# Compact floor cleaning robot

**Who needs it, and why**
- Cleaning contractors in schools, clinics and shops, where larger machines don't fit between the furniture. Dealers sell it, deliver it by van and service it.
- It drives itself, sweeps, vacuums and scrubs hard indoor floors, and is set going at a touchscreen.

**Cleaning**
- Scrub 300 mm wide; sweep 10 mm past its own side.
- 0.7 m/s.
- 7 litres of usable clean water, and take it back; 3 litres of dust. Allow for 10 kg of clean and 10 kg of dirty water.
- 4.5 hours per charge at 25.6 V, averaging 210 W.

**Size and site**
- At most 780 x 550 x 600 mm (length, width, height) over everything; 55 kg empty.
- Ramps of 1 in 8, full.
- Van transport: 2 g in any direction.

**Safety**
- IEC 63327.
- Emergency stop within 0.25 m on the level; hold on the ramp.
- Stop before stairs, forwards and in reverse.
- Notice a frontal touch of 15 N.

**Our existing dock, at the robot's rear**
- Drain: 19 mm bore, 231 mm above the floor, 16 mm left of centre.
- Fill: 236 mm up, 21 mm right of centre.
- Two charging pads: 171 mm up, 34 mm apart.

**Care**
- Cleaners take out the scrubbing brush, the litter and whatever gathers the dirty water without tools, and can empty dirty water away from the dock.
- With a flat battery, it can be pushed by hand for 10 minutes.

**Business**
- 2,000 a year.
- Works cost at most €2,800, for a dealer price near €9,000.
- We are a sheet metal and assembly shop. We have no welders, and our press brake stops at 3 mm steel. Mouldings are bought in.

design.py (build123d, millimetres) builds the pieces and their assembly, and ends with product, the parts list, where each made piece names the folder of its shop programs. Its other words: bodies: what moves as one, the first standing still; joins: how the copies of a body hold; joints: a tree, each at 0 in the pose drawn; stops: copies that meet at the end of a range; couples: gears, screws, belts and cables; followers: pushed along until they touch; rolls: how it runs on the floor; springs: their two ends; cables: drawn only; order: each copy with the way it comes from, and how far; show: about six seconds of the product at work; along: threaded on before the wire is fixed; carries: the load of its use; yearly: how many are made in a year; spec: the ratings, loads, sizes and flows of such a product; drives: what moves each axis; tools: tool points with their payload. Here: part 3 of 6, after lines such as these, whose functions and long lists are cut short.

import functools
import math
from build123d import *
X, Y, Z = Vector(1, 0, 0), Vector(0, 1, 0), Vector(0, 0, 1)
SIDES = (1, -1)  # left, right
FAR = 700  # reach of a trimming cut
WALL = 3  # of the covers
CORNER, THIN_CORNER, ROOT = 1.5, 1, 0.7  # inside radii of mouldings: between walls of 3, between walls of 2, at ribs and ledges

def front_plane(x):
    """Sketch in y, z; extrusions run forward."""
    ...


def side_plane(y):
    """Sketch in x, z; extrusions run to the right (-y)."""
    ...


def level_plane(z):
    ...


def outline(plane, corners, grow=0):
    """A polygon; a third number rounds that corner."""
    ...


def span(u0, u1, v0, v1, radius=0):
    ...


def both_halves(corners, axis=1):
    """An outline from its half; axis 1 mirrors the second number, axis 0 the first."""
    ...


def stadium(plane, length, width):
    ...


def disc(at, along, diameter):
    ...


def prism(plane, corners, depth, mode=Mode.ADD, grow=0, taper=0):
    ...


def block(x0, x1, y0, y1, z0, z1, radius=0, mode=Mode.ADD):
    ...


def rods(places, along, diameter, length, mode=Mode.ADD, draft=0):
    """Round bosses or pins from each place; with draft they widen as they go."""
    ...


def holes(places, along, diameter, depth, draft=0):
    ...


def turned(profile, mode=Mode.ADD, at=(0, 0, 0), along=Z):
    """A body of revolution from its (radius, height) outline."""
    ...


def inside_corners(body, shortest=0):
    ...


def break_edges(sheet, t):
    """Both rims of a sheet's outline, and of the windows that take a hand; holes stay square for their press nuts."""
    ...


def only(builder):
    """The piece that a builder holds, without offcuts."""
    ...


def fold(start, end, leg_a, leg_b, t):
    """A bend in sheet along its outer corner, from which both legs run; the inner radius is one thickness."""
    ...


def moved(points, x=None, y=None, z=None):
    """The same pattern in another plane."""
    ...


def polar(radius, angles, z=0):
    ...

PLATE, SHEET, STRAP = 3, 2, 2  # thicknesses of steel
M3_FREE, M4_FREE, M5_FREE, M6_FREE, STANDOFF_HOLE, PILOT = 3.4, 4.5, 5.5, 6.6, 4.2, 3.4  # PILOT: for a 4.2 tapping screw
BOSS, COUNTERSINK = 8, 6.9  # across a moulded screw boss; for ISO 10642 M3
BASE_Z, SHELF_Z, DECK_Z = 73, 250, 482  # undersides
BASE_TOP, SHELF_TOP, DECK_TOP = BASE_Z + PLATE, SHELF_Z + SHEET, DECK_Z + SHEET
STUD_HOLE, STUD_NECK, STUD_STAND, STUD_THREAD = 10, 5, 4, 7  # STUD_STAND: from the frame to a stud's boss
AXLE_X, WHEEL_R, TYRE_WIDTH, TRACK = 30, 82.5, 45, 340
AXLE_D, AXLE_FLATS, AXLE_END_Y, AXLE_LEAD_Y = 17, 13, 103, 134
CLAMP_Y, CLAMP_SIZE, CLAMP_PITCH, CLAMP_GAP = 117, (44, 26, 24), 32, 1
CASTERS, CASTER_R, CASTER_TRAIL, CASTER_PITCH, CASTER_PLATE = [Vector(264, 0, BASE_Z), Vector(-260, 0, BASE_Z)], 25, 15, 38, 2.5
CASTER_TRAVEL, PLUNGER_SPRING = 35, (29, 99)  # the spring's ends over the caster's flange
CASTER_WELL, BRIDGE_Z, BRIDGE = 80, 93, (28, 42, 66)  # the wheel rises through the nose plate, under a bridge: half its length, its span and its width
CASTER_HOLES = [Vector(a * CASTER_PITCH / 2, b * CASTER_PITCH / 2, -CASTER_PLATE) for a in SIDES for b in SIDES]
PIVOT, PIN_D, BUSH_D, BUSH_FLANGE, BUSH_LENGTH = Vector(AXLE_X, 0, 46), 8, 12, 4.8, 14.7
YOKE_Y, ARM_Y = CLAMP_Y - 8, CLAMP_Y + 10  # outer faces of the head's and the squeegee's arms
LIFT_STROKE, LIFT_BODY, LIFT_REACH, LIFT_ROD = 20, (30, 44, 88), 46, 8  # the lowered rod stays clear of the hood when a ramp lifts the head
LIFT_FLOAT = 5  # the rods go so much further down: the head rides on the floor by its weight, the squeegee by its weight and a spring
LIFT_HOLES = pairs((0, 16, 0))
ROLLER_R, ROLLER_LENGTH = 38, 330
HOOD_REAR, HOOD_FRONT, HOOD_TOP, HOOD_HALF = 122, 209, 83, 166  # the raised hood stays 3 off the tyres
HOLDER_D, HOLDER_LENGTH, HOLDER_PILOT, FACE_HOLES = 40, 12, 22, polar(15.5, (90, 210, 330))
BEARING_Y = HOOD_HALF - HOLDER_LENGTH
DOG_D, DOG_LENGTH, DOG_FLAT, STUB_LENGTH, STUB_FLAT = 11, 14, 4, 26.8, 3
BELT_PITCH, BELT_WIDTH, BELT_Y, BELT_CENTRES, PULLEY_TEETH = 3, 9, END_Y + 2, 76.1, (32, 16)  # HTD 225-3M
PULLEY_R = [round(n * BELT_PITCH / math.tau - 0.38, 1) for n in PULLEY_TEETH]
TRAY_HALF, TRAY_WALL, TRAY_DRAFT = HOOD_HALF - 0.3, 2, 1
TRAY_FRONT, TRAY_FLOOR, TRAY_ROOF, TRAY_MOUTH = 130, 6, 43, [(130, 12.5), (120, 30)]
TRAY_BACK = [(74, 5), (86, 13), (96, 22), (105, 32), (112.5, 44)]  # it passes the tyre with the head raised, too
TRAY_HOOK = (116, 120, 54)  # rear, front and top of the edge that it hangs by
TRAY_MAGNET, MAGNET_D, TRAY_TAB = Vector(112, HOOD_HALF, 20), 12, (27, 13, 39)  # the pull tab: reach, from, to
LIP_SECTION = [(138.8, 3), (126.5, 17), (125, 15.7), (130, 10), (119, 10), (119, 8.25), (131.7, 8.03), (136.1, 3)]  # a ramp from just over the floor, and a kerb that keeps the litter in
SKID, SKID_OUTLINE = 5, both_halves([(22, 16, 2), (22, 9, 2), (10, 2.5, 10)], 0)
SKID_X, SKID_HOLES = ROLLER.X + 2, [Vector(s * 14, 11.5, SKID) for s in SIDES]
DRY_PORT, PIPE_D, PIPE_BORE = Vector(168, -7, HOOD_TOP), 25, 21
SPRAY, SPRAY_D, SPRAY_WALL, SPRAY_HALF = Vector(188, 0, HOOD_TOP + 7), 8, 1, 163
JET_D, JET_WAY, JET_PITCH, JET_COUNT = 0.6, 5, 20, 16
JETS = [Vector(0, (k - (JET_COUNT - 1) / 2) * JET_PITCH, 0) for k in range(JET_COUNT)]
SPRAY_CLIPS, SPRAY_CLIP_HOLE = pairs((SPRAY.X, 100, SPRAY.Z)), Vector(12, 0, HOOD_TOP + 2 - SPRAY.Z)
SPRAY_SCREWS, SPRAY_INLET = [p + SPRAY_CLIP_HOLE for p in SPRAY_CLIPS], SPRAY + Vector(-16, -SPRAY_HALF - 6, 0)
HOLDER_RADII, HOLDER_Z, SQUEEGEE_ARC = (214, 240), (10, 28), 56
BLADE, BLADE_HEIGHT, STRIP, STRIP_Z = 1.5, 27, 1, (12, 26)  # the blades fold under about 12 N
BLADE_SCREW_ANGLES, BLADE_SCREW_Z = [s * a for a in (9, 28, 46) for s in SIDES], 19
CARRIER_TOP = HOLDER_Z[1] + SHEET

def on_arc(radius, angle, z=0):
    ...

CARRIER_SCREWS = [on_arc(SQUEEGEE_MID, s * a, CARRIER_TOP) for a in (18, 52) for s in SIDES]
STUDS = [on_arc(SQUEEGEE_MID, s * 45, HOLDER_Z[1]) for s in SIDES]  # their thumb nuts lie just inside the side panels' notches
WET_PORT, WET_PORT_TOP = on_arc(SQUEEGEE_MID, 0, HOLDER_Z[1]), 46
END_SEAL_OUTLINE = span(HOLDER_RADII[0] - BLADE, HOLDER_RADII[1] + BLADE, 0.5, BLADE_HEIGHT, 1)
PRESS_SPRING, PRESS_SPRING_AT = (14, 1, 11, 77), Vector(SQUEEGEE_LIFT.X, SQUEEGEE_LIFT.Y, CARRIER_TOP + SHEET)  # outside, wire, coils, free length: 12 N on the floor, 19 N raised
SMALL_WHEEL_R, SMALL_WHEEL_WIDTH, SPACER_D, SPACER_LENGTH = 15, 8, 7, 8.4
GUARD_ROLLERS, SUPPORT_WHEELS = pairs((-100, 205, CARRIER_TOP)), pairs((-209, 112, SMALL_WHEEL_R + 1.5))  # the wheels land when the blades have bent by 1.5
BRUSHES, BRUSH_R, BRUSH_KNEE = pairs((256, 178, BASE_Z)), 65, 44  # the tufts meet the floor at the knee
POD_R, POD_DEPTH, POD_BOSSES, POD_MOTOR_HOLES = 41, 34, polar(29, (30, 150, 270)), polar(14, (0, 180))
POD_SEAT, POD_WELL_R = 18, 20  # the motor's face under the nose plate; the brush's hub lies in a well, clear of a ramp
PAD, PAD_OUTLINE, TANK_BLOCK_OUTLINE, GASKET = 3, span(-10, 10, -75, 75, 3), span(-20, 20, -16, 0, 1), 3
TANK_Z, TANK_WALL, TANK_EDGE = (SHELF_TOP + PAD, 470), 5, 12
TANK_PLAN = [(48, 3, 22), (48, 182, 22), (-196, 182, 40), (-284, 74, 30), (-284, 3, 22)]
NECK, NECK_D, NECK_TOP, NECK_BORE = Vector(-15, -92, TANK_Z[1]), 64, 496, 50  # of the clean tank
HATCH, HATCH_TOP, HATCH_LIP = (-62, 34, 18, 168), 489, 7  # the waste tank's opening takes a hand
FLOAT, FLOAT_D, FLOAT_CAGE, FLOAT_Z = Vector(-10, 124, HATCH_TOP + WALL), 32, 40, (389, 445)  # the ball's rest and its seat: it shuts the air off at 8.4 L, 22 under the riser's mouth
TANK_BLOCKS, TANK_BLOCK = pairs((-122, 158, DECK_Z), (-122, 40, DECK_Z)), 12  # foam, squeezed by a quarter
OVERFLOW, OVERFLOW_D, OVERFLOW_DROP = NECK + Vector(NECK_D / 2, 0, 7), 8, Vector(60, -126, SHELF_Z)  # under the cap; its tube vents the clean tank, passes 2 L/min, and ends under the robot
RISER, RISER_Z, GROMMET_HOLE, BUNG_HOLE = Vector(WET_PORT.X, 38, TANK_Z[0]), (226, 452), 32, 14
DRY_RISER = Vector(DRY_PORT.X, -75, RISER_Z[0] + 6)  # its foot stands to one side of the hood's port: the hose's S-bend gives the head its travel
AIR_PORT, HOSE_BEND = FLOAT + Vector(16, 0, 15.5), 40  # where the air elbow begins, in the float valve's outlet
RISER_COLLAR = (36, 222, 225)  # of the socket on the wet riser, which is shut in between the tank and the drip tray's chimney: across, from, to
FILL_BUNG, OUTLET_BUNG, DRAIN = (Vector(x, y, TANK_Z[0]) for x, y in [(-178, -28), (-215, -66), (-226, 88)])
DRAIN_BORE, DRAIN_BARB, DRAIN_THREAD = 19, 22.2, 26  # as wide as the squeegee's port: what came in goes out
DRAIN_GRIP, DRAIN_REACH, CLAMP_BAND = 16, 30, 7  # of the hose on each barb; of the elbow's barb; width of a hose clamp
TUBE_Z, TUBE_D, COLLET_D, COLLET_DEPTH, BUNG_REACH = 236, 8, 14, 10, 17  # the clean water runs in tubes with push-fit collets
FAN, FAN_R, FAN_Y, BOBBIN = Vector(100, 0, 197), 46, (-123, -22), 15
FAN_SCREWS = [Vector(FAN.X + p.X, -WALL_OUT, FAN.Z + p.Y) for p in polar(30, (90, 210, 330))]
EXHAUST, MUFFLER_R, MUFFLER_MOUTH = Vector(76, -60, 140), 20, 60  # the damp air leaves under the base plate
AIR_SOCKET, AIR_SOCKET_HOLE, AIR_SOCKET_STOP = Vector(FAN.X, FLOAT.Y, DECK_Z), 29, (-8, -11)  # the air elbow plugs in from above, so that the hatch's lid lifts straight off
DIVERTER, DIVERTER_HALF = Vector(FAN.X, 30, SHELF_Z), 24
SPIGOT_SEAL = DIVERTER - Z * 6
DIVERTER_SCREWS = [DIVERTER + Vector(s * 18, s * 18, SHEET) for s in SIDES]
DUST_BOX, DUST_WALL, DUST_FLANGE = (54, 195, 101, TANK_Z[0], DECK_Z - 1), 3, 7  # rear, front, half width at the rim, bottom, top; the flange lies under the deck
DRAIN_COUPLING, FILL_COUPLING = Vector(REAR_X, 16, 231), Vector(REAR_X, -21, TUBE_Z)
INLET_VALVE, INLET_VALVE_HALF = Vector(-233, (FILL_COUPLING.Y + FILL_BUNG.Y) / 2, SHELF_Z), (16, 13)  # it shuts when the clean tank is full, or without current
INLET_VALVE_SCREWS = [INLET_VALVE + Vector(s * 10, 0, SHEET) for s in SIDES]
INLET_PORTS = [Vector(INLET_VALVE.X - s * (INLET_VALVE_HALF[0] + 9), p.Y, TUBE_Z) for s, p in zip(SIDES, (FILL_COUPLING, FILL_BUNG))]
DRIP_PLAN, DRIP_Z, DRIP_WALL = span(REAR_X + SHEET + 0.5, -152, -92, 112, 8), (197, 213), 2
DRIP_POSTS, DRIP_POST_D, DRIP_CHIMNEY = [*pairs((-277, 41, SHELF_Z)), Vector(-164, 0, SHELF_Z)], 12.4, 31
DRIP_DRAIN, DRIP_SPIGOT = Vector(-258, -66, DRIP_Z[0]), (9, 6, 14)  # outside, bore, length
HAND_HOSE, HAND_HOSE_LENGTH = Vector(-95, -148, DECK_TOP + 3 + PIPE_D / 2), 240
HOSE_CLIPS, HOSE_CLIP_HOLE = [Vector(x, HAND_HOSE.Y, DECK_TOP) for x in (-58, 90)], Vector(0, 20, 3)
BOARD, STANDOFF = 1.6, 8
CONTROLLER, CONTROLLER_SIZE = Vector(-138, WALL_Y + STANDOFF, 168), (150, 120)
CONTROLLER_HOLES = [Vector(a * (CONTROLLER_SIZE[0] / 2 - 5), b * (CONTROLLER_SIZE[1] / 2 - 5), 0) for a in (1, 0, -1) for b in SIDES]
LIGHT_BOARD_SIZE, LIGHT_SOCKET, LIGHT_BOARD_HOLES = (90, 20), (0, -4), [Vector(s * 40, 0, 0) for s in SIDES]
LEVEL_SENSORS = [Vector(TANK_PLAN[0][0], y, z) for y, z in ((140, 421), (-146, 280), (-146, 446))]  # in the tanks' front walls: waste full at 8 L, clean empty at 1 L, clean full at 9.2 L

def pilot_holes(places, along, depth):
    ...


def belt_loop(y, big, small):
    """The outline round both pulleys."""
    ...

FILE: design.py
def tray_room(inset):
    """A wedge between tyres and roller, open to the front."""
    mouth = Plane((TRAY_FRONT, 0, 0), x_dir=-Y, z_dir=-X)
    with BuildPart() as room:
        extrude(outline(mouth, span(inset - TRAY_HALF, TRAY_HALF - inset, TRAY_FLOOR + inset, TRAY_ROOF - inset)), 70, dir=-X, taper=TRAY_DRAFT)
        prism(side_plane(FAR / 2), [*TRAY_BACK, (140, TRAY_BACK[-1][1]), (140, TRAY_BACK[0][1])], FAR, Mode.INTERSECT, -inset)
        fillet(room.edges() - room.edges().group_by(Axis.X)[-1] - room.edges().filter_by(Axis.Y).sort_by(Axis.X)[1:-3], THIN_CORNER + TRAY_WALL - inset)
    return room.part


def make_litter_tray(drilled=True):
    """It hangs in the rail by its hooked edge, and a magnet keeps it home."""
    (rear, front, top), (reach, low, high), half = TRAY_HOOK, TRAY_TAB, TRAY_HALF - 0.3
    with BuildPart() as hook:
        prism(side_plane(half), [(rear, TRAY_ROOF - 1), (rear + TRAY_WALL, TRAY_ROOF - 1), (rear + TRAY_WALL, top - TRAY_WALL, ROOT), (front, top - TRAY_WALL), (front, top), (rear, top)], 2 * half)
        prism(front_plane(rear), both_halves([(half - 4, TRAY_ROOF - 1), (half - 12, top)], 0), front - rear, Mode.INTERSECT)  # its ends slope, and lead it into the rail
        prism(level_plane(TRAY_ROOF - 1), both_halves([(rear, half), (rear + TRAY_WALL, half), (rear + TRAY_WALL, half - 14), (front, half - 24)]), top - TRAY_ROOF + 1, Mode.INTERSECT)
    with BuildPart() as tray:
        add([tray_room(0), hook.part])
        prism(front_plane(rear), span(-half - reach, 1 - half, low, high, 0.5), TRAY_WALL)
        fillet(inside_corners(tray.part, 10), THIN_CORNER)
        add(tray_room(TRAY_WALL), mode=Mode.SUBTRACT)
        prism(side_plane(FAR / 2), [*TRAY_MOUTH, (TRAY_MOUTH[1][0], top), (TRAY_FRONT, top)], FAR, Mode.SUBTRACT)
        holes([(rear, -half - reach + 12, (low + high) / 2)], X, 16, TRAY_WALL)
        if drilled:
            holes([TRAY_MAGNET], -Y, MAGNET_D + 0.1, 2 * TRAY_WALL)
    return only(tray)


LIP_HALF = TRAY_HALF - TRAY_WALL - THIN_CORNER


def make_tray_lip():
    with BuildPart() as lip:
        prism(side_plane(LIP_HALF), LIP_SECTION, 2 * LIP_HALF)
    return lip.part


def make_head_skid():
    with BuildPart() as skid:
        prism(Plane.XY, SKID_OUTLINE, SKID)
        holes(SKID_HOLES, -Z, M3_FREE + 0.2, SKID)
    return skid.part


def make_spray_bar():
    with BuildPart() as bar:
        rods([-Y * SPRAY_HALF], Y, SPRAY_D, 2 * SPRAY_HALF)
        holes([-Y * SPRAY_HALF], Y, SPRAY_D - 2 * SPRAY_WALL, 2 * SPRAY_HALF)
        holes(JETS, -Z, JET_D, SPRAY_D)
    return bar.part


# ================================================================ squeegee
def arc_band(r0, r1, z0, z1, half_angle, mode=Mode.ADD, lean=0, radius=0):
    """A band round the squeegee's centre; lean narrows it toward the top, and radius rounds it there."""
    start = on_arc(1, half_angle) - X * AXLE_X
    section = outline(Plane((AXLE_X, 0, 0), x_dir=start, z_dir=start.cross(Z)), [(r0, z0), (r1, z0), (r1 - lean, z1, radius), (r0 + lean, z1, radius)])
    return revolve(section, Axis((AXLE_X, 0, 0), Z), 2 * half_angle, mode=mode)


def outward(angle):
    return on_arc(1, angle) - X * AXLE_X


def blade_holes(size):
    for a in BLADE_SCREW_ANGLES:
        holes([on_arc(HOLDER_RADII[0] - 10, a, BLADE_SCREW_Z)], outward(a), size, 46)


def radial_rib(angle, low, thick, lean=0.12):
    across = Plane(on_arc(HOLDER_RADII[0] + 1, angle), x_dir=Z.cross(outward(angle)), z_dir=outward(angle))
    prism(across, both_halves([(thick / 2 - lean, low), (thick / 2 + lean, HOLDER_Z[1] - 1)], 0), HOLDER_RADII[1] - HOLDER_RADII[0] - 2)


def make_squeegee_holder(drilled=True):
    """A channel that is open to the floor and shut at its ends; ribs beside the blade screws keep its walls apart."""
    (r0, r1), (low, high) = HOLDER_RADII, HOLDER_Z
    with BuildPart() as holder:
        arc_band(r0, r1, low, high, SQUEEGEE_ARC, lean=0.19)
        arc_band(r0 + WALL - 0.2, r1 - WALL + 0.2, low, high - WALL, SQUEEGEE_ARC + 1, Mode.SUBTRACT, 0.3, CORNER)
        for a in BLADE_SCREW_ANGLES:
            radial_rib(a + math.copysign(1.2, a), 16, 1.8)
        for s in SIDES:
            radial_rib(s * (SQUEEGEE_ARC - 0.6), low, 2.4, 0.2)
        rods(moved(CARRIER_SCREWS, z=14), Z, BOSS - 0.4, high - 15, draft=0.7)
        fillet([edge for edge in inside_corners(holder.part) if edge.geom_type != GeomType.CIRCLE or edge.radius < BOSS], ROOT)
        rods([WET_PORT + Z * (WET_PORT_TOP - high)], -Z, PIPE_D - 0.6, WET_PORT_TOP - high, draft=0.6)
        holes([WET_PORT - Z * (WALL + CORNER)], Z, 19.4, WET_PORT_TOP, -0.6)
        pilot_holes(moved(CARRIER_SCREWS, z=high), -Z, 12.3)
        if drilled:
            blade_holes(M4_FREE)
    return holder.part


NOTCH_ANGLES, NOTCH = [8 * k for k in range(-6, 7)], (5, 5)  # let the water into the channel
FRONT_BLADE_R, REAR_BLADE_R = HOLDER_RADII[0] - BLADE, HOLDER_RADII[1]
FRONT_STRIP_R, REAR_STRIP_R = FRONT_BLADE_R - STRIP, REAR_BLADE_R + BLADE


def clamped_band(radius, thick, z0, z1, notched=False):
    with BuildPart() as band:
        arc_band(radius, radius + thick, z0, z1, SQUEEGEE_ARC)
        blade_holes(M4_FREE)
        for a in NOTCH_ANGLES if notched else []:
            prism(Plane(on_arc(radius - 2, a), x_dir=Z.cross(outward(a)), z_dir=outward(a)), span(-NOTCH[0] / 2, NOTCH[0] / 2, -1, NOTCH[1]), 8, Mode.SUBTRACT)
    return band.part


def make_front_blade():
    return clamped_band(FRONT_BLADE_R, BLADE, 0, BLADE_HEIGHT, True)


def make_rear_blade():
    return clamped_band(REAR_BLADE_R, BLADE, 0, BLADE_HEIGHT)


def make_front_strip():
    return clamped_band(FRONT_STRIP_R, STRIP, *STRIP_Z)


def make_rear_strip():
    return clamped_band(REAR_STRIP_R, STRIP, *STRIP_Z)


def make_end_seal():
    """It shuts the channel between the blades' ends."""
    with BuildPart() as seal:
        prism(level_plane(-BLADE / 2), END_SEAL_OUTLINE, BLADE)
    return seal.part


def make_squeegee_carrier(brushed=True):
    low, (x, y, z) = HOLDER_Z[1], SUPPORT_WHEELS[0]
    with BuildPart() as carrier:
        arc_band(FRONT_STRIP_R, REAR_STRIP_R + 3, low, CARRIER_TOP, SQUEEGEE_ARC)
        for s in SIDES:
            prism(level_plane(low), [(u, s * v, r) for u, v, r in [(-120, 160, 0), (-40, 200, 3), (-100, 215, 12), (-125, 185, 0)]], SHEET)  # the pointed end that carries the guard roller
            prism(level_plane(low), [(x - 10, s * (y - 2 * SHEET)), (x + 10, s * (y - 2 * SHEET)), (x + 24, s * (y - 14)), (x + 12, s * (y - 50)), (x - 10, s * (y - 36))], SHEET)
            fold((x - 10, s * y, CARRIER_TOP), (x + 10, s * y, CARRIER_TOP), Y * -s, -Z, SHEET)
            prism(side_plane(max(s * y, s * (y - SHEET))), [(x - 10, low - SHEET), (x - 10, z - 7, 6), (x + 10, z - 7, 6), (x + 10, low - SHEET)], SHEET)
            holes([(x, s * y, z)], Y * -s, M4_FREE, SHEET)
        for places, size in ((GUARD_ROLLERS + CARRIER_SCREWS, M4_FREE), (STUDS, 5), ([WET_PORT], PIPE_D + 0.6)):
            holes(moved(places, z=low), Z, size, SHEET)
        if brushed:
            break_edges(carrier.part, SHEET)
    return carrier.part


def make_squeegee_arm(brushed=True):
    """A frame, whose flat takes the side loads; its wings lie on the carrier."""
    edge, rear, (start, end), foot = ARM_Y - 2 * SHEET, -178, (-104, 15), CARRIER_TOP + 2 * SHEET
    with BuildPart() as arm:
        prism(level_plane(CARRIER_TOP), both_halves([(end, edge), (start - 5, edge), (start - 5, 142, 8), (-118, 172, 5), (-141, 172, 4), (rear, 92, 20)]), SHEET)
        prism(level_plane(CARRIER_TOP), both_halves([(end - 20, edge - 20, 10), (start + 6, edge - 20, 10), (-136, 66, 10)]), SHEET, Mode.SUBTRACT)
        for s in SIDES:
            fold((start, s * ARM_Y, CARRIER_TOP), (end, s * ARM_Y, CARRIER_TOP), Y * -s, Z, SHEET)
            prism(side_plane(max(s * ARM_Y, s * (ARM_Y - SHEET))), [(start, foot), (end, foot), (PIVOT.X + 11, PIVOT.Z - 11, 10), (PIVOT.X + 11, PIVOT.Z + 11, 10), (-30, 56), (start, 46, 3)], SHEET)
        for p in STUDS:  # open to the rear, so that a caught squeegee breaks away; with the nuts off and the arm raised it is drawn out sideways
            extrude(stadium(Plane((p.X - 20, p.Y, CARRIER_TOP)), 46, 6), SHEET, mode=Mode.SUBTRACT)
        holes([PRESS_SPRING_AT], -Z, LIFT_ROD + 2.5, SHEET)
        holes(moved([PIVOT], y=-ARM_Y), Y, BUSH_D, 2 * ARM_Y)
        if brushed:
            break_edges(arm.part, SHEET)
    return arm.part


def make_small_wheel():
    """Guard roller and support wheel of the squeegee."""
    bore, r, w = SPACER_D / 2 + 0.12, SMALL_WHEEL_R, SMALL_WHEEL_WIDTH
    with BuildPart() as wheel:
        turned([(bore, 0), (bore + 2.3, 0), (bore + 2.5, w - 2.5), (r - 2.7, w - 2.5), (r - 2.5, 0), (r, 0), (r - 0.15, w, 1.5), (bore, w)])
    return wheel.part


# ================================================================ tanks and dust box
def hatch_rim(inset=0):
    rear, front, inner, outer = HATCH
    return span(rear + inset, front - inset, inner + inset, outer - inset, 20 - inset)

def tank_body(side, inset=0):
    """The waste tank has the hatch, the clean tank the round neck."""
    low, high = TANK_Z[0] + inset, TANK_Z[1] - inset
    with BuildPart() as body:
        prism(level_plane(low), [(x, side * y, r) for x, y, r in TANK_PLAN], high - low, grow=-inset)
        fillet([e for k in (0, -1) for e in body.edges().group_by(Axis.Z)[k]], TANK_EDGE - inset)
        if side > 0:
            prism(level_plane(high), hatch_rim(inset), HATCH_TOP - inset - high)
        else:
            rods(moved([NECK], z=high), Z, NECK_D - 2 * inset, NECK_TOP - inset - high)
        fillet(body.edges().group_by(Axis.Z)[-1], 6 - inset)
        roof = next(f for f in body.faces().filter_by(Plane.XY) if math.isclose(f.center().Z, high))
        fillet(roof.inner_wires()[0].edges(), 1.5 + inset)
    return body.part


CLEAN_TANK_HOLES = [(Vector(NECK.X, NECK.Y, NECK_TOP), -Z, NECK_BORE), (FILL_BUNG, Z, BUNG_HOLE), (OUTLET_BUNG, Z, BUNG_HOLE), (OVERFLOW, -X, OVERFLOW_D), *((p, -X, BUNG_HOLE) for p in LEVEL_SENSORS[1:])]
WASTE_TANK_HOLES = [(DRAIN, Z, GROMMET_HOLE), (RISER, Z, GROMMET_HOLE), (LEVEL_SENSORS[0], -X, BUNG_HOLE)]


def tank(side, openings):
    with BuildPart() as shell:
        add(tank_body(side))
        add(tank_body(side, TANK_WALL), mode=Mode.SUBTRACT)
        for at, along, size in openings:
            holes([at], along, size, 2 * TANK_WALL)
        if side > 0:
            prism(level_plane(HATCH_TOP - TANK_WALL), hatch_rim(HATCH_LIP), TANK_WALL, Mode.SUBTRACT)
    return shell.part


def make_clean_tank():
    return tank(-1, CLEAN_TANK_HOLES)


def make_waste_tank():
    return tank(1, WASTE_TANK_HOLES)


def make_tank_cap():
    """Rubber; it is stretched over the neck."""
    grip = NECK_D / 2 - 0.8
    with BuildPart() as cap:
        turned([(0, 0), (grip, 0, 3), (grip, -13), (grip + 3.2, -13), (grip + 3, 3, 5), (0, 3)])
        prism(side_plane(2), [(-22, 2), (22, 2), (18, 14, 4), (-18, 14, 4)], 4)
    return cap.part


def make_riser():
    with BuildPart() as pipe:
        turned(span(PIPE_BORE / 2, PIPE_D / 2, 0, RISER_Z[1] - RISER_Z[0]))
    return pipe.part


def drip_room(inset):
    """The pan's outside, or its hollow with an inset, without the posts that it hangs by and the chimney that passes the wet hose."""
    low, high = DRIP_Z
    with BuildPart() as room:
        prism(Plane((0, 0, high), x_dir=X, z_dir=-Z), [(x, -y, r) for x, y, r in DRIP_PLAN], high - low - inset, grow=-inset, taper=1)
        fillet(room.edges().group_by(Axis.Z)[0], 3 - inset)
    return room.part


def drip_towers(inset):
    """The three posts and the chimney."""
    low, top, lean = DRIP_Z[0], RISER_COLLAR[1] - 1, math.tan(math.radians(0.7))
    posts = [Solid.make_cone(DRIP_POST_D / 2 - inset + (p.Z - low) * lean, DRIP_POST_D / 2 - inset, p.Z - low - inset, Plane((p.X, p.Y, low))) for p in DRIP_POSTS]
    bore = DRIP_CHIMNEY / 2 + DRIP_WALL - inset
    return [*posts, Solid.make_cone(bore + (top - low) * lean, bore, top - low, Plane((RISER.X, RISER.Y, low)))]


def make_drip_tray():
    outside, bore, length = DRIP_SPIGOT
    with BuildPart() as tray:
        add(drip_room(0))
        add(drip_room(DRIP_WALL), mode=Mode.SUBTRACT)
        add(drip_towers(0))
        rods([DRIP_DRAIN - Z * length], Z, outside, length, draft=1)
        fillet(inside_corners(tray.part), THIN_CORNER)
        add(drip_towers(DRIP_WALL), mode=Mode.SUBTRACT)
        holes(DRIP_POSTS, -Z, M4_FREE, DRIP_WALL)
        holes([DRIP_DRAIN - Z * length], Z, bore, length + DRIP_WALL, 1)
    return tray.part


def make_pad():
    with BuildPart() as pad:
        prism(Plane.XY, PAD_OUTLINE, PAD)
    return pad.part


def make_tank_block():
    with BuildPart() as foam:
        prism(level_plane(-TANK_BLOCK / 2), TANK_BLOCK_OUTLINE, TANK_BLOCK)
    return foam.part


def dust_rim(inset=0):
    rear, front, half, _, _ = DUST_BOX
    return span(rear + inset, front - inset, inset - half, half - inset, 20 - inset)


DUST_LID_EDGE, GASKET_ROOM, GASKET_SQUEEZE = 2, 3, 1  # out over the box's rim; between a lid's spigot and its opening; a quarter of the gasket
DUST_GASKET, HATCH_GASKET = ([rim(wall - GASKET_SQUEEZE), rim(wall + GASKET_ROOM)] for rim, wall in ((dust_rim, DUST_WALL), (hatch_rim, HATCH_LIP)))  # as cut
DUST_OUTLET, BAG_Z = (232, 272), 288  # the spigot under the filter; the bag's floor, on the standpipe's collar


def dust_room(inset):
    low, high = DUST_BOX[3:]
    with BuildPart() as room:
        prism(Plane((0, 0, high), x_dir=X, z_dir=-Z), dust_rim(inset), high - low - inset, taper=1)
        fillet(room.edges().group_by(Axis.Z)[0], CORNER + DUST_WALL - inset)
    return room.part


def make_dust_box():
    (low, high), (z0, z1), pipe = DUST_BOX[3:], DUST_OUTLET, PIPE_D / 2
    inlet, outlet = moved([DRY_RISER, DIVERTER], z=0)
    with BuildPart() as box:
        add(dust_room(0))
        prism(level_plane(high - DUST_WALL), dust_rim(-DUST_FLANGE), DUST_WALL)
        add(dust_room(DUST_WALL), mode=Mode.SUBTRACT)
        turned([(0, z0), (pipe - 0.3, z0), (pipe, low), (pipe, low + DUST_WALL), (pipe - 0.45, z1), (0, z1)], at=outlet)
        turned([(0, low), (pipe + 2.7, low), (pipe + 2.3, BAG_Z), (0, BAG_Z)], at=inlet)
        fillet(inside_corners(box.part), CORNER)
        turned([(0, z0), (PIPE_BORE / 2 + 0.1, z0), (PIPE_BORE / 2 - 0.2, low + DUST_WALL / 2), (PIPE_BORE / 2 + 0.2, z1), (0, z1)], Mode.SUBTRACT, outlet)
        turned([(0, low), (pipe + 0.05, low), (pipe + 0.05, low + 1), (pipe + 0.35, BAG_Z), (0, BAG_Z)], Mode.SUBTRACT, inlet)
    return box.part


def gasket(outlines, seat_z):
    with BuildPart() as foam:
        for corners, mode in zip(outlines, (Mode.ADD, Mode.SUBTRACT)):
            prism(level_plane(seat_z - GASKET), corners, GASKET, mode)
    return foam.part


def make_dust_gasket():
    return gasket(DUST_GASKET, DUST_BOX[4])


def make_hatch_gasket():
    return gasket(HATCH_GASKET, HATCH_TOP)


def plug_lid(rim, edge, wall, seat_z, grip_y):
    """Its spigot carries the gasket into the opening. The grip stands near one end, so that the lid peels off."""
    (rear, *_), (front, *_) = rim()[:2]
    prism(level_plane(seat_z), rim(-edge), WALL)
    for inset, mode, taper in ((wall + GASKET_ROOM, Mode.ADD, 1), (wall + GASKET_ROOM + 2, Mode.SUBTRACT, -1)):
        extrude(outline(level_plane(seat_z), rim(inset)), 10, dir=-Z, taper=taper, mode=mode)
    prism(level_plane(seat_z + WALL), span(rear + 20, front - 20, grip_y - 1.2, grip_y + 1.2, 0.6), 18, taper=1)


def make_dust_lid():
    with BuildPart() as lid:
        plug_lid(dust_rim, DUST_LID_EDGE, DUST_WALL, DUST_BOX[4], 14 - DUST_BOX[2])
    return lid.part


def make_hatch_lid():
    """It carries the float valve; the vacuum draws it onto the waste tank."""
    with BuildPart() as lid:
        plug_lid(hatch_rim, 0, HATCH_LIP, HATCH_TOP, HATCH[2] + 18)
        holes([FLOAT], -Z, FLOAT_CAGE + 0.2, WALL)
    return lid.part


def make_controller_board():
    with BuildPart() as board:
        length, width = CONTROLLER_SIZE
        block(-length / 2, length / 2, -width / 2, width / 2, 0, BOARD)
        holes(CONTROLLER_HOLES, Z, 3.2, BOARD)
    return board.part


def make_light_board():
    with BuildPart() as board:
        length, width = LIGHT_BOARD_SIZE
        block(-length / 2, length / 2, -width / 2, width / 2, 0, BOARD)
        holes(LIGHT_BOARD_HOLES, Z, 3.2, BOARD)
    return board.part


# ================================================================ standard parts
def screw(d, length, head):
    """Head from its (radius, height) outline, with a hexagon socket."""
    with BuildPart() as part:
        turned([(0, -length), (d / 2 - 0.3, -length), (d / 2, 0.3 - length), *head, (0, head[-1][1])])
        with BuildSketch(level_plane(head[-1][1])) as key:
            RegularPolygon(0.31 * d, 6, major_radius=False)
        extrude(key.sketch, -0.3 * d, mode=Mode.SUBTRACT)
    return part.part


@functools.cache
def button_screw(d, length):
    return screw(d, length, [(d / 2, 0), (0.95 * d, 0), (0.95 * d, 0.1 * d), (0.75 * d, 0.36 * d), (0.42 * d, 0.55 * d)])


@functools.cache
def cap_screw(d, length):
    return screw(d, length, [(d / 2, 0), (0.75 * d + 0.5, 0), (0.75 * d + 0.5, d)])


@functools.cache
def sunk_screw(d, length):
    return screw(d, length, [(d / 2, -0.62 * d), (1.12 * d, 0)])


@functools.cache
def tapping_screw(length, d=4.2):
    with BuildPart() as part:
        turned([(0, -length), (0.4, -length), (d / 2, 3.4 - length), (d / 2, 0), (4, 0), (4, 1.8), (2.6, 3.4), (0, 3.4)])
        for a, b in ((2.1, 0.4), (0.4, 2.1)):
            block(-a, a, -b, b, 1.6, 3.4, mode=Mode.SUBTRACT)
    return part.part


@functools.cache
def tube(bore, outside, length, start=0):
    with BuildPart() as part:
        turned(span(bore / 2, outside / 2, start, start + length))
    return part.part


def revolved(profile):
    with BuildPart() as part:
        turned(profile)
    return part.part


def make_lock_nut():
    with BuildPart() as nut:
        with BuildSketch():
            RegularPolygon(3.5, 6, major_radius=False)
        extrude(amount=3.2)
        rods([(0, 0, 3.2)], Z, 6.6, 1.8)
        holes([(0, 0, 0)], Z, 4, 5)
    return nut.part


def hexagon_nut(thread, across, height):
    with BuildPart() as nut:
        with BuildSketch() as hexagon:
            RegularPolygon(across / 2, 6, major_radius=False)
            Circle(thread / 2, mode=Mode.SUBTRACT)
        extrude(hexagon.sketch, height)
    return nut.part


def make_press_nut(thread, shank, body, height):
    return revolved([(thread / 2, -0.9), (shank / 2, -0.9), (shank / 2, 0), (body / 2, 0), (body / 2, height), (thread / 2, height)])


def make_dowel():
    return revolved([(0, 0), (1.6, 0), (2, 0.4), (2, 11.6), (1.6, 12), (0, 12)])


def make_o_ring():
    with BuildPart() as seal:
        Torus(13, 1)
    return seal.part


def make_circlip():
    with BuildPart() as clip:
        turned(span(3, 6, 0, 0.7))
        block(0, 7, -2.6, 2.6, 0, 0.7, mode=Mode.SUBTRACT)
    return clip.part


def make_thumb_screw():
    return revolved([(0, -12), (2, -12), (2, 0), (4, 0), (4, 3), (8, 3), (8, 9, 1), (0, 9)])


def make_ball_stud():
    """Its thread cuts into a cover's boss; the grommet lies between collar and ball."""
    neck, ball = STUD_NECK / 2, STUD_STAND + SHEET + 2
    with BuildPart() as stud:
        turned([(0, -STUD_THREAD), (1.2, -STUD_THREAD), (2.1, 2 - STUD_THREAD), (2.1, 0), (neck, 0), (neck, ball), (neck + 0.8, ball + 2, 2), (1, ball + 5), (0, ball + 5)])
        with BuildSketch() as collar:
            RegularPolygon(4, 6, major_radius=False)
        extrude(collar.sketch, STUD_STAND - 2)
    return stud.part


def make_grommet(hole, bore, wall):
    return revolved([(bore / 2, -2), (hole / 2 + 3, -2), (hole / 2 + 3, 0), (hole / 2, 0), (hole / 2, wall), (hole / 2 + 1.5, wall), (hole / 2, wall + 2), (bore / 2, wall + 2)])


# ================================================================ bought units
HUB_TEETH, HUB_POLES, HUB_GAP_R, HUB_IRON_R, HUB_RIM_R, HUB_STACK = 27, 30, 52, 56, 66, 22
HUB_BEARING, HUB_BEARING_Z = (17, 35, 10, 22.8), (-20, 9)  # 6003
HUB_SCREWS = polar(61, range(0, 360, 60), -TYRE_WIDTH / 2)
HUB_DISH, BRAKE_RADII, BRAKE_FACE = 28, (26, 48), 22  # the drum is dished over the brake


def make_hub_axle():
    """Hollow for the lead, with two flats for the clamp."""
    end, shoulder = AXLE_END_Y - TRACK / 2, CLAMP_Y + CLAMP_SIZE[1] / 2 + 2.2 - TRACK / 2
    with BuildPart() as axle:
        turned([(0, end), (AXLE_D / 2 - 2.5, end), (AXLE_D / 2, end + 2), (AXLE_D / 2, -10), (11, -10), (11, 9), (AXLE_D / 2, 9), (AXLE_D / 2, 19), (0, 19)])
        holes([(0, 0, AXLE_LEAD_Y - 4 - TRACK / 2)], Z, 8, TRACK / 2 - AXLE_LEAD_Y)
        holes([(0, -AXLE_D, AXLE_LEAD_Y - TRACK / 2)], Y, 6.2, 2 * AXLE_D)
        for s in SIDES:
            block(-10, 10, s * AXLE_FLATS / 2, s * 10, end, shoulder, mode=Mode.SUBTRACT)
    return axle.part


def make_hub_stator():
    with BuildPart() as stator:
        with BuildSketch() as lamination:
            Circle(36)
            with PolarLocations(43, HUB_TEETH):
                Rectangle(16, 4.4)
            with PolarLocations(50.7, HUB_TEETH):
                Rectangle(2, 9.6)
            Circle(30, mode=Mode.SUBTRACT)
        extrude(lamination.sketch, HUB_STACK / 2, both=True)
        turned([(11, -6), (15, -6), (15, -1.5), (30.5, -1.5), (30.5, 1.5), (15, 1.5), (15, 6), (11, 6)])
    return stator.part


def make_hub_winding():
    with BuildPart() as winding:
        with BuildSketch(level_plane(-HUB_STACK / 2 - 3.5)) as coils:
            with PolarLocations(43, HUB_TEETH):
                Rectangle(12, 8.2)
        extrude(coils.sketch, HUB_STACK + 7)
        with BuildSketch(level_plane(-HUB_STACK / 2)) as teeth:
            with PolarLocations(43, HUB_TEETH):
                Rectangle(13, 4.4)
        extrude(teeth.sketch, HUB_STACK, mode=Mode.SUBTRACT)
        turned(span(35, 38, -HUB_STACK / 2 - 3, -HUB_STACK / 2 - 1))
    return winding.part


def make_hub_magnets():
    with BuildPart() as magnets:
        with BuildSketch() as poles:
            Circle(HUB_IRON_R)
            RegularPolygon(HUB_GAP_R + 0.6, HUB_POLES, major_radius=False, mode=Mode.SUBTRACT)
            with PolarLocations(HUB_GAP_R + 1.5, HUB_POLES):
                Rectangle(3, 0.6, mode=Mode.SUBTRACT)
        extrude(poles.sketch, HUB_STACK / 2 + 1, both=True)
    return magnets.part


def make_hub_drum():
    half, seat_r = TYRE_WIDTH / 2, HUB_BEARING[1] / 2
    with BuildPart() as drum:
        turned([(0, HUB_DISH), (52, HUB_DISH), (HUB_IRON_R + 1, half), (HUB_RIM_R, half), (HUB_RIM_R, 4 - half), (HUB_IRON_R, 4 - half), (HUB_IRON_R, half - 3), (50.5, HUB_DISH - 3),
                (25, HUB_DISH - 3), (22, 9), (seat_r, 9), (seat_r, 19), (14, 19), (14, 20), (0, 20)])
    return drum.part


def make_hub_cover():
    half, seat_r = TYRE_WIDTH / 2, HUB_BEARING[1] / 2
    with BuildPart() as cover:
        turned([(12, -half), (HUB_RIM_R, -half), (HUB_RIM_R, 4 - half), (HUB_IRON_R, 4 - half), (HUB_IRON_R, 6 - half), (HUB_IRON_R - 3, 6 - half), (HUB_IRON_R - 3, 3 - half), (25, 3 - half),
                (22, -10), (seat_r, -10), (seat_r, -20), (12, -20)])
        rods(HUB_SCREWS, -Z, 7, 2)  # screw heads
    return cover.part


def make_hub_brake():
    """Coil, springs and pressure plate on the stator's web; without current the plate bears on the disc."""
    inner, outer = BRAKE_RADII
    return revolved([(inner, 1.5), (inner + 3, 1.5), (inner + 3, 15), (outer, 15), (outer, BRAKE_FACE), (inner, BRAKE_FACE)])


def make_hub_brake_disc():
    return revolved(span(BRAKE_RADII[0] + 2, BRAKE_RADII[1], BRAKE_FACE + 0.2, HUB_DISH - 3))


def make_hub_encoder():
    return revolved([(23.5, -13), (33, -13), (33, -11), (23.5, -11)])


def make_tyre():
    half = TYRE_WIDTH / 2
    return revolved([(HUB_RIM_R, -half), (WHEEL_R, -half, 7), (WHEEL_R, half, 7), (HUB_RIM_R, half)])


CROWN_Z = (-21.5, -18.5)  # of a caster's fork


def caster_flange():
    block(-25, 25, -25, 25, -CASTER_PLATE, 0, 4)
    holes(CASTER_HOLES, Z, M4_FREE, CASTER_PLATE)


def make_caster_plate():
    with BuildPart() as plate:
        caster_flange()
        turned([(0, -CASTER_PLATE), (18, -CASTER_PLATE), (15, CROWN_Z[1] + 0.05), (5, CROWN_Z[1] + 0.05), (5, CROWN_Z[0]), (0, CROWN_Z[0])])
    return plate.part


def make_plunger_case():
    low, high = PLUNGER_SPRING
    with BuildPart() as case:
        caster_flange()
        rods([(0, 0, 0)], Z, 22, high + 3)
        turned([(0, -CASTER_PLATE), (6.04, -CASTER_PLATE), (6.04, low - 4), (8.04, low - 4), (8.04, high), (0, high)], Mode.SUBTRACT)
    return case.part


def make_plunger():
    low, foot, shoulder = PLUNGER_SPRING[0], *(z + BASE_Z - BRIDGE_Z for z in (CROWN_Z[0], CROWN_Z[1] + 0.05))
    return revolved([(0, foot), (5, foot), (5, shoulder), (6, shoulder), (6, low - 4), (8, low - 4), (8, low), (0, low)])


def make_caster_fork():
    axle = Vector(-CASTER_TRAIL, 0, CASTER_R - BASE_Z)
    with BuildPart() as fork:
        turned(span(5.05, 17, *CROWN_Z))
        for y in (12.5, -10.2):
            prism(side_plane(y), [(11, CROWN_Z[1] - 1), (-11, CROWN_Z[1] - 1), (axle.X - 9, axle.Z - 7, 6), (axle.X + 7, axle.Z - 7, 6)], 2.3)
        rods([axle - Y * 13.5], Y, 6, 27)
    return fork.part


def make_caster_wheel():
    return revolved([(3.05, -10.1), (8, -10.1), (9, -7), (17, -7), (18, -9), (CASTER_R, -9, 4), (CASTER_R, 9, 4), (18, 9), (17, 7), (9, 7), (8, 10.1), (3.05, 10.1)])


def make_lift_case():
    length, width, height = LIFT_BODY
    with BuildPart() as case:
        block(-length / 2, length / 2, -width / 2, width / 2, 0, height, 7)
        turned([(0, 0), (LIFT_ROD / 2 + 0.04, 0), (LIFT_ROD / 2 + 0.04, 24 - LIFT_FLOAT), (6.04, 24 - LIFT_FLOAT), (6.04, 30 + LIFT_STROKE), (0, 30 + LIFT_STROKE)], Mode.SUBTRACT)
        holes(LIFT_HOLES, Z, 4, 9)
        holes(moved(LIFT_HOLES, z=height), -Z, 4, 9)
    return case.part


def make_lift_rod():
    """The washer on its end lies under the tool's arm, so that the lowered tool floats."""
    return revolved([(0, 10 - LIFT_REACH), (2, 10 - LIFT_REACH), (2, -LIFT_REACH), (LIFT_ROD / 2, -LIFT_REACH), (LIFT_ROD / 2, 24), (6, 24), (6, 30), (0, 30)])


def flatted(diameter, flat, z0, z1, mode=Mode.ADD):
    """A D-shaped shaft or bore along z."""
    add(Solid.make_cylinder(diameter / 2, z1 - z0, level_plane(z0)) - Solid.make_box(diameter, 2 * diameter, z1 - z0, Plane((flat, -diameter, z0))), mode=mode)


def make_roller():
    half = ROLLER_LENGTH / 2
    with BuildPart() as roller:
        with BuildSketch() as rows:
            Circle(ROLLER_R)
            with PolarLocations(ROLLER_R, 10):
                Rectangle(22, 11, mode=Mode.SUBTRACT)
        extrude(rows.sketch, half, both=True)
        for s in SIDES:
            holes([(0, 0, s * half)], Z * -s, HOLDER_D + 5, half - BEARING_Y + 2)
            flatted(DOG_D + 0.1, DOG_FLAT + 0.05, *sorted((s * (BEARING_Y - DOG_LENGTH - 0.5), s * BEARING_Y)), Mode.SUBTRACT)
            turned([(0, 0), (DOG_D / 2 + 2, 0), (DOG_FLAT, 3.5), (0, 3.5)], Mode.SUBTRACT, (0, 0, s * (BEARING_Y - 2)), Z * -s)  # leads the dog in
    return roller.part


def make_roller_motor():
    with BuildPart() as motor:
        turned([(0, -90), (21, -90, 3), (21, 0), (11, 0), (11, 2), (3.03, 2), (3.03, -20), (0, -20)])
        holes(FACE_HOLES, -Z, 3, 7)
    return motor.part


def make_roller_motor_shaft():
    with BuildPart() as shaft:
        rods([(0, 0, -20)], Z, 6, 23)
        flatted(6, 2.5, 3, BELT_Y + BELT_WIDTH + 1 - HOOD_HALF)
    return shaft.part


SET_SCREW_TIP, SET_SCREW_LENGTH = Vector(2.5, 0, BELT_WIDTH / 2), 3  # on the flat of the motor's shaft; it ends under the roots of the pulley's teeth


def make_set_screw():
    return revolved([(0, -SET_SCREW_LENGTH), (1.15, -SET_SCREW_LENGTH), (1.5, 0.35 - SET_SCREW_LENGTH), (1.5, 0), (0.8, 0), (0.8, -1.5), (0, -1.5)])


def make_pulley(radius, bore, flat, hub):
    """Flanged; z = 0 is the belt's inner edge."""
    rim = radius + 1.3
    with BuildPart() as pulley:
        turned([(0, -1 - hub), (5.5, -1 - hub), *([(5.5, -1)] if hub else []), (rim, -1), (rim, -0.2), (radius, -0.2), (radius, BELT_WIDTH + 0.2), (rim, BELT_WIDTH + 0.2), (rim, BELT_WIDTH + 1), (0, BELT_WIDTH + 1)])
        flatted(bore, flat, -1, BELT_WIDTH + 1, Mode.SUBTRACT)
        if hub:
            holes([(0, 0, -1)], -Z, bore, hub)
        else:
            holes([SET_SCREW_TIP], X, 3, radius)
    return pulley.part


def make_belt():
    with BuildPart() as belt:
        extrude(belt_loop(BELT_Y, *(r + 1.3 for r in PULLEY_R)), BELT_WIDTH, dir=Y)
        extrude(belt_loop(BELT_Y, *PULLEY_R), BELT_WIDTH, dir=Y, mode=Mode.SUBTRACT)
    return belt.part


def make_spray_elbow():
    """It takes the spray bar in its collet; its port for the 6 mm tube points to the rear."""
    corner = SPRAY_INLET - SPRAY + X * 16
    with BuildPart() as elbow:
        rods([corner - Y * 6], Y, COLLET_D - 1, 12 + COLLET_DEPTH)
        rods([corner], -X, 11, 16)
        holes([-Y * SPRAY_HALF], Y, SPRAY_D - 0.08, COLLET_DEPTH)
        holes([corner - Y * 2], Y, 5, 8)
        holes([corner], -X, 4, 16)
    return elbow.part


def make_spray_plug():
    r = SPRAY_D / 2
    return revolved([(0, -8), (r - SPRAY_WALL - 0.2, -8), (r - SPRAY_WALL + 0.3, -7), (r - SPRAY_WALL + 0.3, 0), (r, 0), (r, 2), (0, 2)])


def make_spray_clip():
    hole = SPRAY_CLIP_HOLE
    with BuildPart() as clip:
        rods([(0, -5, 0)], Y, SPRAY_D + 5, 10)
        block(0, hole.X + 5, -5, 5, hole.Z - 2, hole.Z)
        holes([(0, -5, 0)], Y, SPRAY_D, 10)
        holes([hole], -Z, M4_FREE, 2)
    return clip.part


BRUSH_SHAFT = (-17, -9)  # the flat on the gearmotor's shaft, from its face


def make_brush_motor():
    with BuildPart() as motor:
        turned([(3.03, -3), (6, -3), (6, 0), (18.5, 0), (18.5, 22), (16.5, 22), (16.5, 54, 2), (0, 54), (0, 12), (3.03, 12)])
        holes(POD_MOTOR_HOLES, Z, 3, 7)
    return motor.part


def make_brush_shaft():
    with BuildPart() as shaft:
        rods([(0, 0, BRUSH_SHAFT[1])], Z, 6, 12 - BRUSH_SHAFT[1])
        flatted(6, 2.5, *BRUSH_SHAFT)
        holes([(0, 0, BRUSH_SHAFT[0])], Z, 3, 8)
    return shaft.part


def make_side_brush():
    """z = 0 is the gearmotor's face."""
    lying_z, (low, high) = POD_SEAT - BASE_Z + 1, BRUSH_SHAFT
    with BuildPart() as brush:
        turned([(0, low - 2), (17, low - 2, 2), (13, high, 3), (0, high)])
        for angle in range(0, 360, 60):
            root, knee, tip = (polar(r, [angle], z)[0] for r, z in ((12, low + 1), (BRUSH_KNEE, lying_z), (BRUSH_R, lying_z)))
            with BuildLine() as tuft:
                FilletPolyline(root, knee, tip, radius=6)
            sweep(disc(root, knee - root, 2), tuft.wire())
        flatted(6.05, 2.52, low, high, Mode.SUBTRACT)
        holes([(0, 0, low)], -Z, M3_FREE, 2)
    return brush.part


def make_fan():
    """Its inlet faces the diverter; it blows down into the muffler."""
    with BuildPart() as fan:
        turned([(0, FAN_Y[0]), (FAN_R - 8, FAN_Y[0], 3), (FAN_R - 8, -80), (FAN_R, -80, 3), (FAN_R, FAN_Y[1], 10), (15, FAN_Y[1]), (15, FAN_Y[1] + 13), (0, FAN_Y[1] + 13)], at=FAN, along=Y)
        rods([EXHAUST], Z, 30, 40)
        holes([FAN + Y * (FAN_Y[1] + 13)], -Y, 26, 62)
        holes([EXHAUST], Z, 26, 57)
        holes(moved(FAN_SCREWS, y=FAN_Y[0]), Y, 4, 10)
    return fan.part


def make_bobbin():
    return revolved([(2, 0), (BOBBIN / 2, 0), (BOBBIN / 2, BOBBIN), (2, BOBBIN), (2, BOBBIN + 8), (0, BOBBIN + 8), (0, 8), (2, 8)])


def make_muffler():
    mouth = MUFFLER_MOUTH - EXHAUST.Z
    return revolved([(MUFFLER_R - 2, mouth), (MUFFLER_R, mouth), (MUFFLER_R, 10, 4), (14.5, 10), (14.5, 0), (12, 0), (12, mouth + 30)])


def make_diverter():
    (x, y, _), half = DIVERTER, DIVERTER_HALF
    with BuildPart() as valve:
        block(x - half, x + half, y - half, y + half, FAN.Z - half, SHELF_Z, 4)
        rods([(x, y - half, FAN.Z)], -Y, 30, 12)
        holes([(x, y - half - 12, FAN.Z)], Y, PIPE_BORE, 2 * half + 12)
        holes([(x, y + half, FAN.Z)], -Y, PIPE_D - 0.6, 12)
        holes([DIVERTER], -Z, PIPE_D + 0.2, 20)
        holes([SPIGOT_SEAL + Z * 1.4], -Z, 28, 2.8)
        holes([DIVERTER], -Z, PIPE_BORE, SHELF_Z - FAN.Z)
        holes(moved(DIVERTER_SCREWS, z=SHELF_Z), -Z, 4, 9)
    return valve.part


def hose(*corners, radius=HOSE_BEND):
    start, along = Vector(corners[0]), Vector(corners[1]) - Vector(corners[0])
    with BuildPart() as rubber:
        with BuildLine() as way:
            FilletPolyline(*corners, radius=radius)
        sweep(disc(start, along, PIPE_D) - disc(start, along, PIPE_BORE), way.wire())
    return rubber.part


def make_air_hose():
    x, y, _ = AIR_SOCKET
    return hose(AIR_SOCKET + Z * AIR_SOCKET_STOP[1], (x, y, FAN.Z), (x, DIVERTER.Y + DIVERTER_HALF - 12, FAN.Z))


def make_air_elbow():
    x, y, _ = AIR_SOCKET
    return hose(AIR_PORT, (x, y, AIR_PORT.Z), AIR_SOCKET + Z * (AIR_SOCKET_STOP[0] + 1), radius=20)


def make_air_socket():
    """It snaps into the deck, and takes the elbow from above and the hose from below."""
    (upper, lower), neck, grip = AIR_SOCKET_STOP, AIR_SOCKET_HOLE / 2, PIPE_D / 2 - 0.4
    return revolved([(grip, lower - 17), (neck + 1, lower - 17), (neck + 1, 0), (neck, 0), (neck, SHEET), (neck + 3.5, SHEET), (neck + 3.5, SHEET + 3), (grip + 1.5, SHEET + 3), (grip, SHEET),
                     (grip, upper), (PIPE_BORE / 2, upper), (PIPE_BORE / 2, lower), (grip, lower)])


DRAIN_HOSE_ENDS = [(DRAIN_COUPLING + X * 10, X), (Vector(DRAIN.X, DRAIN.Y - DRAIN_REACH + DRAIN_GRIP, DRAIN_COUPLING.Z), -Y)]  # place, and the way that the hose runs


def make_drain_hose():
    (start, _), (end, _) = DRAIN_HOSE_ENDS
    return hose(end, (end.X, start.Y, start.Z), start)


def make_hose_clamp():
    """A stepless band with a pinched ear."""
    with BuildPart() as clamp:
        rods([(0, 0, 0)], Z, PIPE_D + 1, CLAMP_BAND)
        block(0, PIPE_D / 2 + 3.5, -3.5, 3.5, 0, CLAMP_BAND, 1)
        holes([(0, 0, 0)], Z, PIPE_D - 0.4, CLAMP_BAND)
    return clamp.part


def make_hand_hose():
    bore, r = DRAIN_BORE / 2, PIPE_D / 2
    return revolved([(bore, 0), (r - 1.2, 0), (r - 0.6, 1), (r - 0.6, 14), (r + 2, 14), (r + 2, 24), (r, 24), (r, HAND_HOSE_LENGTH), (bore + 1, HAND_HOSE_LENGTH), (bore + 1, 24), (bore, 24)])


def make_hose_clip():
    centre, hole = Z * (HAND_HOSE.Z - DECK_TOP), HOSE_CLIP_HOLE
    with BuildPart() as clip:
        block(-6, 6, -8, hole.Y + 6, 0, hole.Z, 2)
        rods([centre - X * 6], X, PIPE_D + 4, 12)
        holes([centre - X * 6], X, PIPE_D - 0.2, 12)
        prism(front_plane(-6), both_halves([(11.6, centre.Z), (11.6, centre.Z + 6), (14, centre.Z + 15)], 0), 12, Mode.SUBTRACT)
        holes([hole], -Z, M4_FREE, hole.Z)
    return clip.part


def make_float_valve():
    """Cage, seat, neck and outlet; z = 0 is the lid's top."""
    (floor, seat_z), port, r = (z - FLOAT.Z for z in FLOAT_Z), AIR_PORT - FLOAT, FLOAT_CAGE / 2
    with BuildPart() as valve:
        turned([(0, floor - 2), (r, floor - 2), (r, seat_z + 2), (13, seat_z + 2), (13, -WALL), (r, -WALL), (r, 0), (r + 4, 0), (r + 4, 1.4), (14, 1.4), (14, port.Z + 13, 4), (0, port.Z + 13)])
        rods([Z * port.Z], X, PIPE_D + 3, port.X + 14)
        holes([port], X, PIPE_D + 0.1, 14)
        holes([Z * floor], Z, FLOAT_D + 0.6, seat_z - floor)
        holes([Z * seat_z], Z, PIPE_BORE, port.Z + 10 - seat_z)
        holes([Z * port.Z], X, DRAIN_BORE + 1, port.X)
        for a, b in ((r, 10), (10, r)):
            block(-a, a, -b, b, floor, seat_z - 1, mode=Mode.SUBTRACT)
    return valve.part


def make_float_ball():
    with BuildPart() as ball:
        Sphere(FLOAT_D / 2)
    return ball.part


def make_drain_elbow():
    """Its lip lies all but flush with the tank's floor; its barb points to the right."""
    drop, plug = DRAIN_COUPLING.Z - DRAIN.Z, GROMMET_HOLE / 2
    with BuildPart() as elbow:
        turned([(0, drop - 12.5), (12.5, drop - 12.5, 2), (12.5, -2), (plug + 3, -2), (plug + 3, 0), (plug + 0.6, 0), (plug + 0.6, TANK_WALL), (plug + 1.8, TANK_WALL), (plug, TANK_WALL + 0.8), (0, TANK_WALL + 0.8)])
        rods([Z * drop], -Y, DRAIN_BARB, DRAIN_REACH)
        rods([Z * drop - Y * DRAIN_REACH], Y, DRAIN_BARB + 0.6, 3)  # the bead that the clamp lies behind
        holes([Z * drop], -Y, DRAIN_BORE, DRAIN_REACH)
        holes([Z * (drop - 10)], Z, DRAIN_BORE + 1, 50)
    return elbow.part


def make_drain_coupling():
    """z points out of the robot; the spigot of the dock or of the hand hose pushes its flap open."""
    bore, barb, thread, tip = DRAIN_BORE / 2, DRAIN_BARB / 2, DRAIN_THREAD / 2, -10 - DRAIN_GRIP
    return revolved([(bore, tip), (barb + 0.3, tip), (barb + 0.3, tip + 3), (barb, tip + 3), (barb, -10), (thread, -10), (thread, 0), (17, 0), (17, 20, 2), (13, 20), (12, 8), (bore, 8)])


def make_riser_socket():
    """Bonded to the wet riser's foot, with a collar and a tail for the hose."""
    (across, low, high), foot, r = RISER_COLLAR, RISER_Z[0], PIPE_D / 2
    return revolved([(PIPE_BORE / 2, low - 20), (r, low - 20), (r, low), (across / 2, low), (across / 2, high), (r + 3, high), (r + 3, TANK_Z[0] - 3), (r + 0.05, TANK_Z[0] - 3), (r + 0.05, foot), (PIPE_BORE / 2, foot)])


BUNG_SEAL = [(BUNG_HOLE / 2 + 0.8, 0), (BUNG_HOLE / 2 + 0.8, TANK_WALL), (BUNG_HOLE / 2 + 1.8, TANK_WALL), (BUNG_HOLE / 2 - 1, TANK_WALL + 3)]


def make_level_sensor():
    """z points into the tank."""
    return revolved([(0, -5), (11, -5), (11, 0), *BUNG_SEAL, (4, TANK_WALL + 3), (4, 20, 3), (0, 20)])


def make_bung():
    """A push-in elbow; its collet points along -x."""
    drop, port = TUBE_Z - TANK_Z[0], Vector(-BUNG_REACH, 0, TUBE_Z - TANK_Z[0])
    with BuildPart() as bung:
        turned([(0, drop - 7.5), (7.5, drop - 7.5, 2), (7.5, -2), (10, -2), (10, 0), *BUNG_SEAL, (0, TANK_WALL + 3)])
        rods([port], X, COLLET_D, BUNG_REACH)
        holes([port], X, TUBE_D, COLLET_DEPTH)
        holes([port], X, 5.5, BUNG_REACH)
        holes([(0, 0, drop - 3.5)], Z, 6, 40)
    return bung.part


def make_overflow_barb():
    """z points into the tank."""
    plug = OVERFLOW_D / 2 + 0.4
    return revolved([(3, -12), (3.6, -12), (3.6, -2), (5.4, -2), (5.4, 0), (plug, 0), (plug, TANK_WALL + 0.6), (plug + 0.6, TANK_WALL + 0.6), (plug - 0.6, TANK_WALL + 3), (3, TANK_WALL + 3)])


def make_inlet_valve():
    (x, y, top), (length, width) = INLET_VALVE, INLET_VALVE_HALF
    with BuildPart() as valve:
        block(x - length, x + length, y - width, y + width, top - 36, top, 3)
        for port, way in zip(INLET_PORTS, (X, -X)):
            rods([port], way, COLLET_D, 9)
            holes([port], way, TUBE_D, COLLET_DEPTH)
        holes(moved(INLET_VALVE_SCREWS, z=top), -Z, 4, 8)
    return valve.part


def make_coupling():
    """z points out of the robot."""
    return revolved([(2.5, COLLET_DEPTH - 20), (TUBE_D / 2, COLLET_DEPTH - 20), (TUBE_D / 2, -20), (COLLET_D / 2, -20), (COLLET_D / 2, -12), (8, -12), (8, 0), (13, 0), (13, 20, 2), (8, 20), (5, 10), (2.5, 10)])
